Home cooks want garlic and ginger as fine pulp, without chopping and without its smell on their fingers. We need a hand-held garlic press for them. The cook loads one or two peeled cloves, squeezes with one hand over a bowl, and rinses the press under the tap. It is used several times a week, for a few seconds each time, and is washed by hand.

Old pulp is the usual complaint. Both sides of the perforations must be easy to reach, and nothing may come loose and get lost in the sink. The press should look bright beside polished cutlery and be secure in a wet hand. It sells at a middle price: cost matters, but a flimsy or dull tool will not sell.

The maker produces kitchen hand tools in volume. No tool may have more than two side-moving cores, and final joining must be one short bench operation.

| Need | Target or limit |
|---|---|
| Yearly volume | 100,000 |
| Size when shut | 185 × 55 × 30 mm at most |
| Mass | 220 g at most |
| Largest clove | 25 mm long, 15 mm thick |
| Width of pulp strands | 3 mm at most |
| Force on the food | 750 N or more from a 150 N squeeze, centred 35 mm from the handle ends |
| Strength | No permanent set at 225 N in the same place, even on a hard piece |
| Opening | 120° or more |
| Pulp left inside | 1 cm³ at most |
| Loose pieces | None |
| Food contact | Materials and finishes pass the rules of the markets served |

---

**Turning 150 N into 750 N**

The force target asks for a ratio of at least 5 between hand and food, inside 185 mm. A pliers layout, with the pivot between food and hand, spends length on both sides of the pivot. Its head needs about 40 mm. At the full 185 mm the hand is then 110 mm from the pivot, and food 21 mm out gets 150 × 110 / 21 = 786 N. That just passes, with all the length used.

I put the hinge at the nose and the food between hinge and hand. The press is then 165 mm long, the hand bears 125 mm from the hinge, and the food gets 150 × 125 / 21 = 893 N. Over a bed of about 600 mm² that is 1.5 MPa. The two forces stand 40° apart, so the hinge carries √(893² + 150² − 2 × 893 × 150 × cos 40°) = 784 N.

**A plunger that swings into a wedge**

A straight piston on a link would press squarely in a straight chamber, but it adds a piece and a second pin. I cast the plunger as part of the upper lever and shape the chamber to its swing. The rear wall is an arc of 37.4 mm about the hinge and the plunger's tip one of 37.1 mm, so the rear gap stays at 0.3 mm in the middle. The bed of the chamber lies nearly on a line through the hinge, 40° below the lever, so the plunger meets it almost flat.

The side walls are 19.4 mm apart level with the hinge, and 17.6 mm at the ears. They narrow downward by 1° a side, which lets the casting core out. The price is a side gap that is wider early in the stroke.

**Cleaning the holes without losing a piece**

Holes cast into the chamber's floor would save a piece, but the skin would be wiped off at the bottom of a deep wedge. They would also need a core along a second direction, 40° from the chamber's own. A lift-out plate cleans well but can be lost. So the sieve is a separate plate with a hub on the same rivet. A finger pushes it up from outside, and it drops back onto ledges at the heel and on both sides near the hinge. With the press wide open it swings out by up to 205°, so both its faces can be reached. Its hub hole is 4.2 mm on a 4 mm rivet, so the ledges take the squeeze and the hub does not.

The sieve has 44 holes, 2.1 mm at the waist, with oval mouths of 2.6 × 2.2 mm. They open about a quarter of the bed. The plate spans some 21 mm between ledges, so its bed is flatter than its outside and it is thickest there, about 5.1 mm.

Such deep holes would hold plugs of pulp. The plunger therefore carries one tapered stud for each hole, up to 4 mm long, which enters in roughly the last 10° of travel. Near the hinge the studs are shorter, because there they swing on a tight arc.

**Metal for the levers and the sieve**

Pressed stainless steel would be lighter, but chamber, ledges and studded plunger would then be several pieces to join. Die-cast aluminium would bring the mass well under the limit. It is harder on 44 slim core pins, though, and a poorer base for mirror plating. I choose zinc, plated with copper, nickel and chromium. The usual alloy No. 3 yields at 221 MPa, hardly above the 206 MPa that a hard lump can bring to the sieve, so all three castings are of ZA-8, which yields at about 290 MPa. It creeps under steady load, but here the load lasts seconds.

Each lever runs on as a ribbed tang inside its grip. At the grip's mouth the moment is 150 × (125 − 60) = 9.8 N·m. With a section modulus of about 120 mm³, that gives 81 MPa.

**What casting asks of the shapes**

Both levers are cast on their sides and gated on the tang, where the grip hides the mark. One slide forms the chamber lever's chamber, window and neck pocket. The plunger lever needs two, square to each other: one for the studs and the fork's slot, one for the grooves in the cap and the pocket in its neck. The cap is about 10 mm deep. Left solid, it would sink as it cooled, and chrome would show that. The plunger itself is a shoe on a 3.2 mm web, open to both sides and the rear, so that water gets through.

The sieve is cast flat without slides. Pins from one half of the die meet stubs from the other at the waists of the holes. The hinge holes are drilled after casting.

**One rivet, three moving pieces**

The rivet is cold headed from stainless steel 304. If it clamped both ears, setting it could pinch the fork. So its 4 mm shank ends in a shoulder, and a 3.3 mm tenon passes through the far ear. Rolling over the tenon's hollow end clamps that ear alone. The fork is 17.1 mm wide between ears 17.6 mm apart. Draft and plating leave it a little under 0.3 mm of end play.

The rivet works in double shear. At the thinner tenon, 392 N / 8.6 mm² = 46 MPa.

**Grips and stops**

The grips are black thermoplastic rubber, moulded over the plated tangs. This rubber does not stick to chrome by itself, so it keys into pockets in the metal. Each mould shuts on a metal shoulder, and a blade steadies the tang's free end against the melt.

Metal pads on the two necks meet 56 mm from the hinge, with the plunger 0.2 mm above the sieve. At 205° a flat on the cap's nose lands on flats below the ears.

**Putting it together**

Nothing is bought ready-made. The order is:
1. Mould the grips onto the plated levers.
2. Drop the sieve onto its ledges.
3. Lower the plunger lever in, with its fork astride the sieve's hub.
4. Push the rivet through and roll its tail, which is the single joining operation.

**Check against the brief**

| Target | Verdict |
|---|---|
| 100,000 a year | Not shown yet: every piece comes from a tool, with two slides at most, but cavities, cycle times and cost must still be worked out |
| Size | Met: 165 × about 47 × about 24 mm |
| Mass, 220 g | Missed: 237 g |
| Clove, 25 × 15 mm | Met: about 33 mm along the bed, and over 17 mm between the walls |
| Strands, 3 mm | Met: mouths of 2.6 × 2.2 mm |
| Force, 750 N | Met at the middle of the sieve, with 893 N; missed narrowly, at about 745 N, with the largest clove at the rear; missed for food centred more than 25 mm from the hinge |
| No set at 225 N | Missed, see below: the rivet's tenon yields right across, and the sieve at its holes; the tangs' sections hold, at 122 MPa against 290 MPa |
| Opening, 120° | Met: 205° |
| Pulp left, 1 cm³ | To be tested; estimated at 0.7 cm³ |
| No loose pieces | Met: the rivet holds both levers and the sieve, and the grips are keyed to their tangs |
| Food contact | To be tested on plated and moulded samples |

The mass is the price of zinc with stout tangs, a thick sieve and a webbed plunger. Reaching 220 g means 17 / 6.3 = 2.7 cm³ less zinc, while the strength target asks for more. Once the thicker sections called for below are drawn, I ask the buyer whether their mass will do; if not, the levers must become aluminium, with dearer plating. That yields at only about 160 MPa, so it must first be checked that stout enough sections fit round the hinge.

The largest clove is centred at most 37.4 − 12.5 = 24.9 mm out and gets 150 × 125 / 24.9 = 753 N. The hinge then carries about 645 N, and friction at its 2 mm radius, with a coefficient of about 0.15, takes off 0.15 × 645 × 2 / 24.9 = 8 N. That is a narrow miss, so the handles must be about 3 mm longer, and the friction must be measured; smaller pieces at the rear get less. Even a press of the full 185 mm would reach only 150 × 145 / 750 = 29 mm, and weigh more, so I also ask whether that shortfall may stand.

The sieve is one weak piece, and the rivet another. A hard lump 23 mm from the hinge takes 150 × 125 / 23 = 815 N. It stands 8.4 mm from one ledge and 13 mm from the other, so the moment is 815 × 8.4 × 13 / 21.4 = 4.2 N·m. A row of five holes leaves about 7 mm of metal, 5.1 mm thick, so the stress is about 137 MPa. At 225 N it is 206 MPa. That is under the yield of ZA-8, but the edges of the holes see up to about twice the plain stress. I expect some permanent set there. The edges of the hinge holes and ledges, the roots of the fork and tangs, the chamber lever's neck and the throat of the plunger's web may also yield a little. A hard piece nearer the hinge meets higher forces still. At 225 N and 10 mm out it takes 225 × 125 / 10 = 2813 N, and the hinge about 2813 − 225 × cos 40° = 2641 N. That puts 2641 / 2 / 8.6 = 154 MPa on the rivet's tenon, while soft 304 yields in shear at about 120 MPa. So all these spots and the rivet must be thickened until the local stress, worked out for the worst place of a hard piece, stays below the yield of each metal. Proof loading must then confirm it.

The side gap is estimated to reach 0.8 mm at the front as the plunger enters, so some pulp will creep back early in the stroke. If that brings the pulp left above 1 cm³, the plunger must fit closer. The hinge has no bushes, and its wear is also to be tested, as are the grips' hold in a wet hand and the plating's shine beside polished cutlery. A clove 15 mm thick, 25 mm out, parts the grips by a further 125 × 15 / 25 = 75 mm at the hand, so I must also try whether one hand can start the squeeze.

The model that follows doesn't have these thicker sections and longer handles yet. I hold back its release until they are in and the buyer has answered on mass and force.

design.py (build123d, millimetres) builds the pieces and their assembly, and ends with product, the parts list, where each made piece names the folder of its shop programs. Its other words: bodies: what moves as one, the first standing still; joins: how the copies of a body hold; joints: a tree, each at 0 in the pose drawn; after: joints that move first; stops: copies that meet at the end of a range; order: each copy with the way it comes from, and how far; show: about six seconds of the product at work; set: formed after fitting; yearly: how many are made in a year; spec: the ratings, loads, sizes and flows of such a product; turn: leaves its place by turning.

FILE: design.py
"""Garlic press: two die-cast levers and a swing-out sieve on one rivet, with overmoulded grips.

Every piece has its origin in the middle of the hinge, whose axis is z. The levers run along +x.
"""
from functools import cache
from math import copysign, radians, sqrt, tan

from build123d import *


LENGTH = 165
HALF = 12  # half the width of the head
DRAFT = 1  # degrees, on cores and slides
CROWN, BACK_CROWN = 0.4, 0.8  # inner and outer faces fall away so far at each side, which gives them draft
EDGE_R, CAP_EDGE_R = 0.8, 0.5

# Heads: x, half width, belly of the chamber lever and its corner radius, back of the plunger lever and its corner radius
# Ahead of the heel the perforated face cuts the belly away.
HEAD = [
    (-6, 10.8, -73, 2, 3.7, 1.4),
    (0, 11.2, -65, 2, 7, 1.6),
    (6, 11.6, -57, 2, 9.7, 2.4),
    (12, 11.9, -49, 2, 12, 3.3),
    (18, 12, -41, 2, 13.6, 3.9),
    (24, 12, -33, 2, 14.8, 4.4),
    (30, 12, -25.2, 2.2, 15.6, 4.8),
    (36, 11.7, -17.9, 3.5, 16, 5),
    (42, 11, -12.4, 5, 16.4, 5),
    (48, 9.9, -9, 5.8, 16.7, 5),
    (54, 8.9, -7.2, 6, 17, 5),
    (60, 8.4, -6.6, 6, 17.4, 5),
    (66, 8.3, -6.7, 6, 17.9, 5),
]
EAR_R, NOTCH_R = 4.7, 3
FACE_R = 75  # the perforated face, which runs into the ears
FACE_AIM = 39  # degrees from the hinge to the centre of that face
FACE_CENTRE = Vector(FACE_R - EAR_R, 0).rotate(Axis.Z, FACE_AIM)
SEAM = [(2, 1.8), (24, 4.4), (46, 4.3)]  # the arc on which the levers meet
SEAM_GAP = 0.2  # in the middle, so that only the pads meet
RIM_END, CAP_END = (70, 2.9), (70, 8.3)  # behind it the necks part
CAP_NOSE, CAP_LEAN = 5.3, 31  # the cap's nose: how far from the hinge, and how many degrees it leans over the ears
STOP_AT, STOP_PAD, STOP_HALF = (56.2, 5.6), (2, 3), 4  # the pads on which the necks meet
PLATE_GAP = 0.05  # room between the pads for their plating
OPEN = 205  # degrees, until a flat on the cap's nose lies on the flats below the ears
LAND_AT, LAND_AIM = 4.55, 222  # those flats: how far from the hinge, and the way they face in degrees

# Chamber
CHAMBER_R = 37.4  # the rear wall is an arc about the hinge
CHAMBER_HALF, EARS_HALF = 9.7, 8.8  # between the walls and between the ears, level with the hinge
# side: x, half width and corner radius. rear: radius about the hinge, and corner radius
# The walls widen gently, so that the plunger stays close all through its stroke
WALLS = dict(side=[(4.2, EARS_HALF, 20), (13, CHAMBER_HALF, 20)], rear=(CHAMBER_R, 1.8))
# The window is narrow between the side ledges and wide behind them; its corners are well rounded, so that no crack starts there
WINDOW = dict(side=[(8.4, 6.5, 0.7), (8.4, 9.15, 1.8), (13, CHAMBER_HALF - 0.1, 20)], rear=(36, 2.6))
LEAD_IN = 0.5  # on the edges of chamber, sieve and plunger that pass each other
LEDGE_T, LEDGE_R = 2, 0.7  # the ledges' thickness, and the radius at their roots
LEDGE_FRONT = [(2, -4.5), (-1, -4.5), (-1.2, -12), (-10, -12), (-10, 10), (2, 10)]  # cut away, for the fork
NECK_POCKET = [(54.6, -4.6), (47, -6.8), (39.6, -11.2)]
NECK_POCKET_HALF, POCKET_R = 6, 2.2

# Sieve, whose own y runs along its holes
SIEVE_TILT = 40
SIEVE_GAP = 0.25
SIEVE_FRONT = 4.1
# Its bed, on which the clove lies, is flatter than its outside, so that the plate is thickest where it spans the window
BED_R, BED_AT = 165, 1.8  # the bed's radius, and how far it passes from the hinge
BED_CENTRE = Pos(Y=BED_R - BED_AT)
OUTSIDE, BED = (Pos(FACE_CENTRE), FACE_R), (Rot(Z=-SIEVE_TILT) * BED_CENTRE, BED_R)
SIEVE_BEVEL = [(2, -4.3), (2, -8), (14, -6.6)]  # clears the nose of the wide open cap
HOLE_ROWS = [3, 2, 3, 2, 3, 4, 5, 4, 5, 4, 5, 4]
FIRST_ROW, ROW_PITCH, HOLE_PITCH, HOLE_D = 5.9, 2.5, 3.6, 2.1
HOLE_MOUTH = (2.6, 2.2)  # oval outside
WAIST, HOLE_TAPER = 1.2, 2  # the holes are narrowest so far in, and widen by so many degrees to where the studs enter
HUB_R, HUB_HALF, HUB_HOLE = 4, 5.4, 4.2  # a little loose on the rivet, so that the ledges take the squeeze
HUB_WEB = [(0, 0), (3.3, -5), (4.5, -5), (4.5, -2.2), (SIEVE_FRONT, -1.8), (HUB_R, 0)]  # from the hub to the plate

# Plunger: a studded shoe on a central web, open on both sides and to the rear, so that it rinses clean
PLUNGER_GAP, END_GAP = 0.3, 0.2  # to the walls, and to the sieve when shut
FORK_R, FORK_GAP, HUB_GAP = 4.2, 0.25, 0.15  # its two lugs run free of the ears and of the sieve's hub when plated and riveted
GUSSET, GUSSET_R = [(3.7, 1.8), (3.7, 1), (5.4, 1), (5.4, 5.4), (3.3, 5.4)], 0.7  # blends the lugs into the cap's nose
SLOT_R, SLOT_CORNER_R = HUB_R + SIEVE_GAP, 0.4  # the slot between them seals on the sieve's hub
# Cut away on both sides of the web, above the shoe
SHOE = [(10.4, 10), (10.4, 2), (7.6, -1.5), (7.6, -4.8), (17, -11.4), (25, -15.8), (40, -21), (40, 10)]
WEB_HALF, WEB_R = 1.6, 1.2
WEB_THROAT, THROAT_R = [(38, -12), (52, -12), (52, 4.4), (32.4, 12)], 7  # cut away, so that the web runs smoothly into the cap
GROOVE = [(7.8, 4.8), (7.6, 8.2), (19, 11.9), (31, 13.7), (42.6, 14.4)]  # the floor of the cap's groove on each side of the web
GROOVE_SIDE = [(0, 8.7), (28, 8.7), (44, 5.8)]  # its outer wall: place across its core, and half width
# A pocket hollows the neck from the tang; the rubber fills it and so locks the grip's mouth
KEY_POCKET, KEY_HALF = [(50.8, 14.5), (57.5, 14.8)], 2.2
STUD_D, STUD_TIP, STUD_R = 1.8, 1.1, 0.3  # one stud for each hole, rounded at tip and root
STUD_L, STUD_SUNK = 4, 0.5  # out of the curved shoe, and into it
STUD_RISE = 0.18  # near the hinge, where they swing on a tight arc, they are only so long for each mm from it

# Rivet: its shoulder bears on the far ear, which the rolled tail clamps
RIVET_D, HINGE_HOLE = 4, 4.1  # the fork still turns freely when plated
TENON_D, TENON_HOLE, SHOULDER_Z = 3.3, 3.4, -EARS_HALF
RIVET_HEAD_D, RIVET_HEAD_H = 5.2, 1.2
SEAT_D, TAIL_SEAT_D, SEAT_Z = 5.4, 7.4, 11  # flat seats under head and tail, the second with room for the setting tool
TAIL_H, TAIL_BORE, TAIL_DEPTH = 0.65, 2.3, 0.8  # the hollow tail, rolled over, and its bore below the seat

# Grips. rows: x, inner face, outer face, half width, outer and inner corner radius
# mouth, tip: a point on that end, its slant in degrees, and the radius to which it is bowed across the width
# first: where along the tang its pockets begin. notch: the floor of the notch in the tang's end
# gate: the aim and place of the flat where the zinc enters the tang
CHAMBER_GRIP = dict(
    rows=[(54, 4, -7.1, 8.7, 6, 1), (76, 2.9, -7.8, 8.4, 6, 1), (98, 0.6, -10.3, 8.6, 6, 1.2),
          (120, -2.8, -13.8, 9.2, 5.5, 1.6), (142, -8.4, -19.4, 9.9, 5, 2.2), (164, -15.8, -27, 10.4, 4.5, 3)],
    mouth=((59.5, -1), 24, 60), tip=((160.3, -17), -38, 28),
    first=0.076, notch=(153.4, -18.2), gate=(0, 156))
PLUNGER_GRIP = dict(
    rows=[(54, 5.3, 17.1, 8.7, 5, 1), (76, 8.5, 19.1, 8.4, 5, 1), (98, 9.7, 20.3, 8.6, 5, 1.2),
          (120, 9, 20.3, 9.2, 5, 1.6), (142, 6.8, 18.6, 9.9, 4.8, 2.2), (164, 3.4, 15.1, 10.4, 4.5, 3)],
    mouth=((60, 12), -20, 60), tip=((160.4, 7), 8, 28),
    first=0.115, notch=(155, 10.9), gate=(-SIEVE_TILT, 115.2))
TIP_EDGE_R = 2

# Tangs. At each row of the grip: the rubber over the tang's faces and over its sides, and its corner radius
TANG = [(1, 1.1, 4.2), (1, 1.1, 4.2), (1.2, 2.4, 2.6), (1.9, 3.8, 1.2), (2.4, 4.8, 0.8), (2.6, 5.4, 0.8)]
TANG_POCKETS, TANG_RIB = [(0.38, 3.6), (0.63, 3.6), (0.86, 3.2)], 0.05  # end along the tang, and width; and from one to the next
TANG_POCKET_R, TANG_WEB, TIP_WALL = 0.6, 1.6, 2.5
ROOT_R = 0.5  # between the tang and its shoulder
NOTCH_W, BLADE = 1.6, (2, 4)  # a blade of the grip's mould steadies the tang in a notch, and leaves a dimple in the tip

LYING = Pos(Z=12.45) * Rot(Y=0.8)


def section(x, inner, outer, half, outer_r, inner_r):
    """A D-shaped section across a lever, with both faces crowned."""
    way = copysign(1, outer - inner)
    fall = min(1, abs(outer - inner) / 8)
    a, b = inner + way * CROWN * half / HALF, outer - way * BACK_CROWN * fall
    outward = Axis((0, 0, 0), (way, 0, 0))
    with BuildSketch(Plane.YZ.offset(x)) as sketch:
        with BuildLine():
            ThreePointArc((a, -half), (inner, 0), (a, half))
            Line((a, half), (b, half))
            ThreePointArc((b, half), (outer, 0), (b, -half))
            Line((b, -half), (a, -half))
        make_face()
        fillet(sketch.vertices().sort_by(outward)[2:], outer_r)
        fillet(sketch.vertices().sort_by(outward)[:2], inner_r)
    return sketch.sketch.wire()


def bar(rows):
    return Solid.make_loft([section(*row) for row in rows])


def crowned(outline):
    """A side outline carried across the whole width, fullest in the middle."""
    reach = HALF + 1
    side = outline.wire().offset_2d(-CROWN * (reach / HALF) ** 2, kind=Kind.INTERSECTION)
    return Solid.make_loft([Pos(Z=-reach) * side, outline.wire(), Pos(Z=reach) * side])


def trimmed(blank, outline, radius):
    """A head's blank cut to its side outline, with the new edges rounded along both sides."""
    tool = crowned(outline)
    head = (blank & tool).solid()
    edges = [e for f in head.faces() if tool.shell().distance_to(f.center()) < 0.01 for e in f.edges()]
    return head.fillet(radius, [e for e in edges if edges.count(e) == 1 and e.length > 0.5 and abs(e.center().Z) > EARS_HALF - 1])


def dish(depth, face=OUTSIDE):
    """All that lies so far or further inside a face of the sieve."""
    centre, radius = face
    r, reach = radius - depth, HALF + 1
    side = r - CROWN * (reach / HALF) ** 2
    with BuildPart() as part:
        with BuildSketch(Plane.XZ):
            with BuildLine():
                ThreePointArc((side, -reach), (r, 0), (side, reach))
                Polyline((side, reach), (0, reach), (0, -reach), (side, -reach))
            make_face()
        revolve(axis=Axis.Z)
    return centre * part.part


def ahead_of(at, slant, bow, wall=0):
    """All that lies on the nose's side of a grip's mouth or tip."""
    way = Vector(1, 0).rotate(Axis.Z, slant)
    with BuildPart() as part:
        with BuildSketch(Plane(Vector(at) - way * (LENGTH + wall), x_dir=way, z_dir=way.rotate(Axis.Z, 90))):
            SlotOverall(2 * LENGTH, 2 * bow)
        extrude(amount=LENGTH, both=True)
    return part.part


def land(opened=0):
    """The plane of the opening stop, as the chamber lever has it, or the plunger lever when opened so far."""
    return Plane.YZ.rotated((0, 0, LAND_AIM - opened)).offset(LAND_AT)


def well(plan, gap=0):
    """The room within a plan, which widens toward the rim, less a gap all round."""
    (r, corner), top, deep = [size - gap for size in plan["rear"]], 20, 28
    side = [(-10, plan["side"][0][1]), *[(x, z) for x, z, _ in plan["side"]], (50, plan["side"][-1][1])]
    with BuildPart() as part:
        with BuildSketch(Plane.XZ.offset(-top)) as sketch:
            Polygon(*both_sides(side), align=None)
            for x, z, radius in plan["side"]:
                fillet([v for v in sketch.vertices() if abs(v.X - x) + abs(abs(v.Y) - z) < 0.01], radius)
            offset(amount=top * tan(radians(DRAFT)) - gap, kind=Kind.INTERSECTION)
        extrude(amount=top + deep, taper=DRAFT)
        with BuildSketch():
            with BuildLine():
                wall = CenterArc((0, 0), r, -180, 180 - DRAFT)
                Polyline(wall @ 1, wall @ 1 + (wall % 1) * 2 * top, (-r, 2 * top), wall @ 0)
            make_face()
        extrude(amount=HALF, both=True, mode=Mode.INTERSECT)
        rear = part.faces().filter_by(GeomType.CYLINDER).sort_by(SortBy.AREA)[-1].edges()
        fillet([e for e in rear if e.center().X > r / 2 and abs(e.center().Z) > EARS_HALF - 1], corner)
    return part.part


def floored(room, depth, radius, face=OUTSIDE):
    """A room down to a depth inside a face of the sieve, with the edges of its floor rounded."""
    solid = (room & dish(depth, face)).solid()
    floor = solid.faces().filter_by(GeomType.REVOLUTION).sort_by(SortBy.AREA)[-1]
    return solid.fillet(radius, floor.edges().sort_by(Axis.X)[1:])


def pocket(floor, plan, aim, radius=POCKET_R):
    """The core of a rounded pocket with that floor and that plan. It leaves toward aim, and widens that way."""
    way, reach = Vector(1, 0).rotate(Axis.Z, aim), 140
    with BuildPart() as part:
        with BuildSketch():
            right = Vector(floor[0]) + way.rotate(Axis.Z, -DRAFT) * reach
            left = Vector(floor[-1]) + way.rotate(Axis.Z, DRAFT) * reach
            Polygon(left, *floor[::-1], right, align=None)
        extrude(amount=HALF, both=True)
        with BuildSketch(Plane(way * (min(way.dot(Vector(p)) for p in floor) - 1), x_dir=way.rotate(Axis.Z, 90), z_dir=way)):
            Polygon(*plan, align=None)
        extrude(amount=1.5 * reach, taper=-DRAFT, mode=Mode.INTERSECT)
        fillet(part.edges(), radius)
    return part.part


def hub_slot():
    """The core of the fork's slot. It leaves along the studs, and widens that way."""
    way, reach = Vector(0, -1).rotate(Axis.Z, -SIEVE_TILT), 40
    with BuildPart() as part:
        with BuildSketch(), Locations(way * reach / 2):
            SlotCenterToCenter(reach, 2 * SLOT_R, rotation=90 - SIEVE_TILT)
        extrude(amount=HALF, both=True)
        with BuildSketch(Plane(way * -(SLOT_R + 1), x_dir=(0, 0, 1), z_dir=way)):
            Rectangle(2 * (HUB_HALF + HUB_GAP), reach)
        extrude(amount=reach, taper=-DRAFT, mode=Mode.INTERSECT)
        fillet([e for e in part.edges() if abs(e.center().Z) > HUB_HALF], SLOT_CORNER_R)
    return part.part


def both_sides(side):
    """A plan, from its one side."""
    return [*[(x, -z) for x, z in side], *side[::-1]]


@cache
def chamber_cores():
    neck = both_sides([(-LENGTH, NECK_POCKET_HALF), (0, NECK_POCKET_HALF)])
    room = well(WALLS)
    with BuildPart() as chamber:
        with BuildSketch():
            Polygon(*LEDGE_FRONT[::-1], align=None)
        extrude(amount=HALF, both=True)
        add(room, mode=Mode.INTERSECT)
        add(floored(room, LEDGE_T, LEDGE_R))
    return [chamber.part, well(WINDOW), pocket(NECK_POCKET, neck, 90)]


@cache
def plunger_cores():
    groove = pocket(GROOVE, [(GROOVE_SIDE[0][0], WEB_HALF), (GROOVE_SIDE[-1][0], WEB_HALF), *GROOVE_SIDE[::-1]], -SIEVE_TILT)
    key = pocket(KEY_POCKET, both_sides([(0, KEY_HALF), (LENGTH, KEY_HALF)]), -SIEVE_TILT, WEB_R)
    return [groove, groove.mirror(Plane.XY), key, hub_slot()]


def hole_rows(depth, face=OUTSIDE):
    """Each row of the sieve's holes, in the sieve's own axes: how far from the hinge, and its places at that depth."""
    centre, radius = face[0].position.rotate(Axis.Z, SIEVE_TILT), face[1]
    for row, count in enumerate(HOLE_ROWS):
        x = FIRST_ROW + row * ROW_PITCH
        y = centre.Y - sqrt((radius - depth) ** 2 - (x - centre.X) ** 2)
        yield x, [Pos(x, y, (k - (count - 1) / 2) * HOLE_PITCH) * Rot(X=90) for k in range(count)]


def hole_cores():
    """The cores of those holes, which meet at the waist: the pins of the inlets, and the stubs of the mouths."""
    over, reach = 1.5, 4.5  # both reach out of the curved plate
    with BuildPart() as pin:
        with BuildSketch():
            Circle(HOLE_D / 2)
        extrude(amount=-reach, taper=-HOLE_TAPER)
    with BuildPart() as stub:
        with BuildSketch():
            Circle(HOLE_D / 2)
        with BuildSketch(Plane.XY.offset(over * WAIST)):
            Ellipse(*[(HOLE_D + over * (size - HOLE_D)) / 2 for size in HOLE_MOUTH])
        loft()
    return [[place * core.part for _, places in hole_rows(WAIST) for place in places] for core in (pin, stub)]


def blade(grip):
    """The room of the mould's blade, whose end fills the tang's notch and holds the tang against the melt."""
    with BuildPart() as part:
        with BuildSketch(Plane(grip["notch"], x_dir=(0, 1, 0), z_dir=(1, 0, 0)).offset(-ROOT_R)):
            RectangleRounded(*BLADE, 0.3)
        extrude(amount=25, taper=-2 * DRAFT)
    return part.part


def with_tang(head, grip):
    """A head with the ribbed beam that runs on inside its grip; the rubber keys into its pockets"""
    rows = []
    for (x, inner, outer, half, *_), (face, side, radius) in zip(grip["rows"], TANG):
        skin = copysign(face, outer - inner)
        rows.append((x, inner + skin, outer - skin, half - side, radius, 0.6))
    spine = Edge.make_spline([(x, inner + 0.48 * (outer - inner)) for x, inner, outer, *_ in rows])
    start, (aim, gate) = grip["first"], grip["gate"]
    with BuildPart() as pockets:
        with BuildSketch(Plane.XY.offset(TANG_WEB / 2)):
            for end, width in TANG_POCKETS:
                SlotArc(Edge.make_three_point_arc(spine @ start, spine @ ((start + end) / 2), spine @ end), width)
                start = end + TANG_RIB
        extrude(amount=HALF, taper=-2 * DRAFT)
        fillet(pockets.edges().group_by(Axis.Z)[0], TANG_POCKET_R)
        with BuildSketch(), Locations(grip["notch"]):
            RectangleRounded(HALF, NOTCH_W, ROOT_R, align=(Align.MIN, Align.CENTER))
        extrude(amount=HALF, taper=-DRAFT)
        mirror(about=Plane.XY)
    with BuildPart() as part:
        add(bar(rows))
        add(ahead_of(*grip["tip"], TIP_WALL), mode=Mode.INTERSECT)
        split(bisect_by=Plane.YZ.rotated((0, 0, aim)).offset(gate), keep=Keep.BOTTOM)
        add(head)
        shoulder = part.faces().filter_by(GeomType.CYLINDER).sort_by_distance(grip["mouth"][0])[0]
        fillet(shoulder.inner_wires()[0].edges(), ROOT_R)
        add(pockets.part, mode=Mode.SUBTRACT)
    return part.part


@cache
def chamber_head():
    """The outside of the chamber lever, from the nose to the grip."""
    with BuildSketch() as outline:
        with BuildLine():
            face = CenterArc(FACE_CENTRE, FACE_R, 180 + FACE_AIM, 45)
            Polyline(face @ 1, (RIM_END[0], (face @ 1).Y), RIM_END, SEAM[2])
            ThreePointArc(*SEAM)
            Line(SEAM[0], face @ 0)
        make_face()
        Circle(EAR_R)
        fillet(outline.vertices().sort_by_distance((EAR_R, 2))[0], NOTCH_R)
        fillet(outline.vertices().sort_by_distance(SEAM[2])[0], FACE_R)
    with BuildPart() as head:
        add(trimmed(bar([(x, 10, belly, half, r, 1) for x, half, belly, r, _, _ in HEAD]), outline.sketch, EDGE_R))
        add(ahead_of(*CHAMBER_GRIP["mouth"]), mode=Mode.INTERSECT)
        split(bisect_by=land(), keep=Keep.BOTTOM)
        with BuildSketch(), Locations(STOP_AT):
            Rectangle(*STOP_PAD, align=(Align.CENTER, Align.MAX))
        extrude(amount=STOP_HALF, both=True, taper=DRAFT)
    return head.part


@cache
def cap():
    """The outside of the plunger lever, from the nose to the grip."""
    with BuildSketch() as outline:
        with BuildLine():
            seam = ThreePointArc(*[(x, y + SEAM_GAP) for x, y in SEAM])
            Polyline(seam @ 1, CAP_END, (CAP_END[0], 20), (-EAR_R, 20), seam @ 0)
        make_face()
        split(bisect_by=Plane.YZ.rotated((0, 0, CAP_LEAN)).offset(CAP_NOSE))
        fillet(outline.vertices().sort_by_distance((EAR_R, 2))[0], NOTCH_R)
        fillet(outline.vertices().sort_by_distance(SEAM[2])[0], FACE_R / 2)
    with BuildPart() as head:
        add(trimmed(bar([(x, -5, back, half, r, 1) for x, half, _, _, back, r in HEAD]), outline.sketch, CAP_EDGE_R))
        add(ahead_of(*PLUNGER_GRIP["mouth"]), mode=Mode.INTERSECT)
        split(bisect_by=land(OPEN))
        with BuildSketch(), Locations(Pos(STOP_AT) * Pos(Y=PLATE_GAP)):
            Rectangle(*STOP_PAD, align=(Align.CENTER, Align.MIN))
        extrude(amount=STOP_HALF, both=True, taper=DRAFT)
    return head.part


def plunger():
    """The shoe under the cap, on its web: its face matches the sieve, and its edges the chamber"""
    with BuildSketch() as outline:
        with BuildLine():
            rear = CenterArc((0, 0), CHAMBER_R - PLUNGER_GAP, -90, 102)
            Polyline(rear @ 1, (8, 8), (5, 5), (0, 0), rear @ 0)
        make_face()
    with BuildPart() as relief:
        with BuildSketch(Plane.XY.offset(WEB_HALF)) as side:
            Polygon(*SHOE[::-1], align=None)
            fillet(side.vertices(), WEB_R + 0.3)
        extrude(amount=HALF, taper=-2 * DRAFT)
        fillet(relief.edges().group_by(Axis.Z)[0], WEB_R)
        mirror(about=Plane.XY)
    with BuildPart() as block:
        add(crowned(outline.sketch))
        add(floored(well(WALLS, PLUNGER_GAP), END_GAP, LEAD_IN, BED), mode=Mode.INTERSECT)
        add(relief.part, mode=Mode.SUBTRACT)
    return block.part


def studs():
    """They enter the sieve's holes at the end of the stroke and push the pulp out"""
    for x, places in hole_rows(END_GAP, BED):
        length = min(STUD_L, STUD_RISE * x)
        sunk = (STUD_D - STUD_TIP) / 2 * STUD_SUNK / length
        with BuildPart() as stud, Locations((0, 0, (length - STUD_SUNK) / 2)):
            Cone(STUD_D / 2 + sunk, STUD_TIP / 2, length + STUD_SUNK)
            fillet(stud.edges().sort_by(Axis.Z)[-1], STUD_R)
        yield from (Rot(Z=-SIEVE_TILT) * place * stud.part for place in places)


def grip_skin(grip):
    """The outside of a grip, from its slanted mouth to its rounded tip."""
    with BuildPart() as skin:
        add(bar(grip["rows"]))
        add(ahead_of(*grip["tip"]), mode=Mode.INTERSECT)
        fillet(skin.faces().sort_by(Axis.X)[-1].edges(), TIP_EDGE_R)
        add(ahead_of(*grip["mouth"]), mode=Mode.SUBTRACT)
    return skin.part

@cache
def make_chamber_lever(drilled=True):
    """Ears, chamber and tang. The window in its floor has a ledge at the heel and one on each side."""
    with BuildPart() as lever:
        add(with_tang(chamber_head(), CHAMBER_GRIP))
        add(chamber_cores(), mode=Mode.SUBTRACT)
        nose = lever.part.split(Plane.YZ, Keep.BOTTOM)
        chamfer(lever.edges().sort_by_distance((CHAMBER_R, SEAM[1][1], 0))[0], LEAD_IN)  # all round the rim, up to the ears' tops
        add(nose)
        for plane, seat in ((Plane.XY, SEAT_D), (Plane.YX, TAIL_SEAT_D)):
            with BuildSketch(plane.offset(SEAT_Z)):
                Circle(seat / 2)
            extrude(amount=RIVET_HEAD_H, taper=-10, mode=Mode.SUBTRACT)
        if drilled:
            Hole(TENON_HOLE / 2)
            Cylinder(HINGE_HOLE / 2, HALF, align=(Align.CENTER, Align.CENTER, Align.MIN), mode=Mode.SUBTRACT)
    return lever.part

@cache
def make_plunger_lever(drilled=True):
    """Fork, grooved cap, studded plunger and tang."""
    with BuildPart() as lever:
        add(with_tang(cap(), PLUNGER_GRIP))
        add(plunger())
        with BuildSketch() as fork:
            Circle(FORK_R)
            Polygon(*GUSSET, align=None)
            fillet(fork.vertices().sort_by_distance(GUSSET[0])[0], GUSSET_R)
        extrude(amount=EARS_HALF - FORK_GAP, both=True, taper=DRAFT)
        with BuildSketch() as throat:
            Polygon(*WEB_THROAT, align=None)
            fillet(throat.vertices().sort_by(Axis.Y)[-1], THROAT_R)
        extrude(amount=2 * WEB_HALF, both=True, mode=Mode.SUBTRACT)
        add(plunger_cores(), mode=Mode.SUBTRACT)
        add(list(studs()))
        shoe = max(lever.faces(), key=lambda face: len(face.inner_wires()))
        fillet([edge for root in shoe.inner_wires() for edge in root.edges()], STUD_R)
        if drilled:
            Hole(HINGE_HOLE / 2)
    return lever.part


def sieve_plate():
    """A curved plate that lies flush in the window, and swings out on its hub for cleaning."""
    level = Rot(Z=SIEVE_TILT)
    with BuildPart() as hub:
        with BuildSketch(Plane.XZ):
            Rectangle(4 * HUB_R, 2 * HUB_HALF)
        extrude(amount=2 * HUB_R, both=True, taper=DRAFT)
        with BuildSketch():
            Circle(HUB_R)
            Polygon(*HUB_WEB, align=None)
        extrude(amount=HALF, both=True, mode=Mode.INTERSECT)
    with BuildPart() as sieve:
        add(level * floored(well(WINDOW, SIEVE_GAP), 0, LEAD_IN))  # the pad that fills the window
        add(level * floored(well(WALLS, SIEVE_GAP), LEDGE_T, LEDGE_R - 0.1))  # the rim that lies on the ledges
        add(level * dish(0, BED), mode=Mode.SUBTRACT)
        split(bisect_by=Plane.YZ.offset(SIEVE_FRONT))
        add(hub.part)
        with BuildSketch():
            Polygon(*SIEVE_BEVEL, align=None)
        extrude(amount=HALF, both=True, mode=Mode.SUBTRACT)
    return sieve.part


def make_sieve():
    with BuildPart() as sieve:
        add(sieve_plate())
        for cores in hole_cores():
            add(cores, mode=Mode.SUBTRACT)
        Hole(HUB_HOLE / 2)
    return sieve.part


def moulded_on(lever, grip, *keys):
    with BuildPart() as rubber:
        add([grip_skin(grip), *keys])
        add([lever, blade(grip)], mode=Mode.SUBTRACT)
    return rubber.part


def make_chamber_grip():
    return moulded_on(make_chamber_lever(), CHAMBER_GRIP)


def make_plunger_grip():
    return moulded_on(make_plunger_lever(), PLUNGER_GRIP, plunger_cores()[2] & cap())


def make_rivet():
    """As set: a domed head on one ear, and the hollow end of its tenon rolled over on the other."""
    r, tenon, rim, bore = RIVET_D / 2, TENON_D / 2, RIVET_HEAD_D / 2, TAIL_BORE / 2
    floor = TAIL_DEPTH - SEAT_Z
    with BuildPart() as rivet:
        with BuildSketch(Plane.XZ):
            with BuildLine():
                dome = TangentArc((0, SEAT_Z + RIVET_HEAD_H), (rim, SEAT_Z), tangent=(1, 0))
                Polyline(dome @ 1, (r, SEAT_Z), (r, SHOULDER_Z), (tenon, SHOULDER_Z), (tenon, -SEAT_Z), (rim, -SEAT_Z))
                ThreePointArc((rim, -SEAT_Z), ((rim + bore) / 2, -SEAT_Z - TAIL_H), (bore, -SEAT_Z))
                Polyline((bore, -SEAT_Z), (bore, floor), (0, floor), dome @ 0)
            make_face()
        revolve(axis=Axis.Z)
    return rivet.part


if __name__ == "__main__":
    assembly = Compound(children=[
        LYING * make_chamber_lever(),  # Chamber lever-1
        LYING * make_chamber_grip(),  # Chamber grip-1
        LYING * make_plunger_lever(),  # Plunger lever-1
        LYING * make_plunger_grip(),  # Plunger grip-1
        LYING * Rot(Z=-SIEVE_TILT) * make_sieve(),  # Sieve-1
        LYING * make_rivet(),  # Rivet-1
    ])

SQUEEZE, HAND_AT, CLOVE_AT = 150, 125, 21  # newtons by hand, and how far from the hinge the hand and the clove bear
ON_SIEVE = LYING * Rot(Z=-SIEVE_TILT) * BED_CENTRE * Pos(CLOVE_AT, -sqrt(BED_R**2 - CLOVE_AT**2))
PIVOT = {"at": list(LYING.position), "axis": list(LYING.z_axis.direction)}
HINGE = {"type": "hinge", "on": "frame", "holds_by": "hand", **PIVOT}
MOULDED_ON = {"from": [1, 0, 0], "travel": 110}  # the way of the melt, from the tip along the tang
product = {
    "name": "Garlic press",
    "yearly": 100000,
    "pieces": {  # "zinc" is alloy ZA-8, "chrome" is copper, nickel and chromium, and the TPE is a food grade
        "Chamber lever": {"folder": "chamber_lever", "material": "zinc", "finish": "chrome"},
        "Plunger lever": {"folder": "plunger_lever", "material": "zinc", "finish": "chrome"},
        "Sieve": {"folder": "sieve", "material": "zinc", "finish": "chrome"},
        "Chamber grip": {"folder": "chamber_grip", "material": "TPE", "finish": "black plastic"},
        "Plunger grip": {"folder": "plunger_grip", "material": "TPE", "finish": "black plastic"},
        "Rivet": {"folder": "rivet", "material": "stainless steel 304", "finish": "stainless steel", "set": True},
    },
    "bodies": {
        "frame": ["Chamber lever-1", "Chamber grip-1", "Rivet-1"],
        "lever": ["Plunger lever-1", "Plunger grip-1"],
        "sieve": ["Sieve-1"],
    },
    "joins": [
        ["Chamber grip-1", "Chamber lever-1", "overmould"],
        ["Plunger grip-1", "Plunger lever-1", "overmould"],
        ["Rivet-1", "Chamber lever-1", "stake"],  # the far ear is clamped between its shoulder and its rolled tail
    ],
    "joints": [
        {"name": "open", "moves": "lever", "range": [0, OPEN], **HINGE},
        {"name": "swing", "moves": "sieve", "range": [0, OPEN], "after": {"open": OPEN}, **HINGE},
    ],
    "stops": [
        {"joint": "open", "at": 0, "between": ["Plunger lever-1", "Chamber lever-1"]},
        {"joint": "open", "at": OPEN, "between": ["Plunger lever-1", "Chamber lever-1"]},
        {"joint": "swing", "at": 0, "between": ["Sieve-1", "Chamber lever-1"]},
        {"joint": "swing", "at": OPEN, "between": ["Sieve-1", "Plunger lever-1"]},
    ],
    "order": [
        {"put": ["Chamber lever-1"]},
        {"put": ["Chamber grip-1"], **MOULDED_ON},
        {"put": ["Sieve-1"], "from": [0, 1, 0], "travel": 40},
        {"group": "plunger", "steps": [{"put": ["Plunger lever-1"]}, {"put": ["Plunger grip-1"], **MOULDED_ON}]},
        {"put": ["@plunger"], "turn": {**PIVOT, "angle": 80}, "from": [0, 1, 0], "travel": 40},
        {"put": ["Rivet-1"], "from": PIVOT["axis"], "travel": 30},
    ],
    "show": [
        {"move": {"open": OPEN}, "seconds": 1.8},
        {"move": {"swing": 95}, "seconds": 1},
        {"move": {"swing": 0}, "seconds": 1},
        {"move": {"open": 25}, "seconds": 1.4},
        {"move": {"open": 0}, "seconds": 1.2},
    ],
    "spec": {
        "size": [LENGTH, None, 2 * HALF],
        "grams": 237,
        "loads": [
            {"joint": "open", "newtons": SQUEEZE},
            # The pulp spreads this force over the whole sieve, at about 1.5 MPa; it is given at one point
            {"on": "Sieve-1", "newtons": round(SQUEEZE * HAND_AT / CLOVE_AT), "at": list(ON_SIEVE.position), "way": list(-ON_SIEVE.y_axis.direction)},
        ],
    },
}
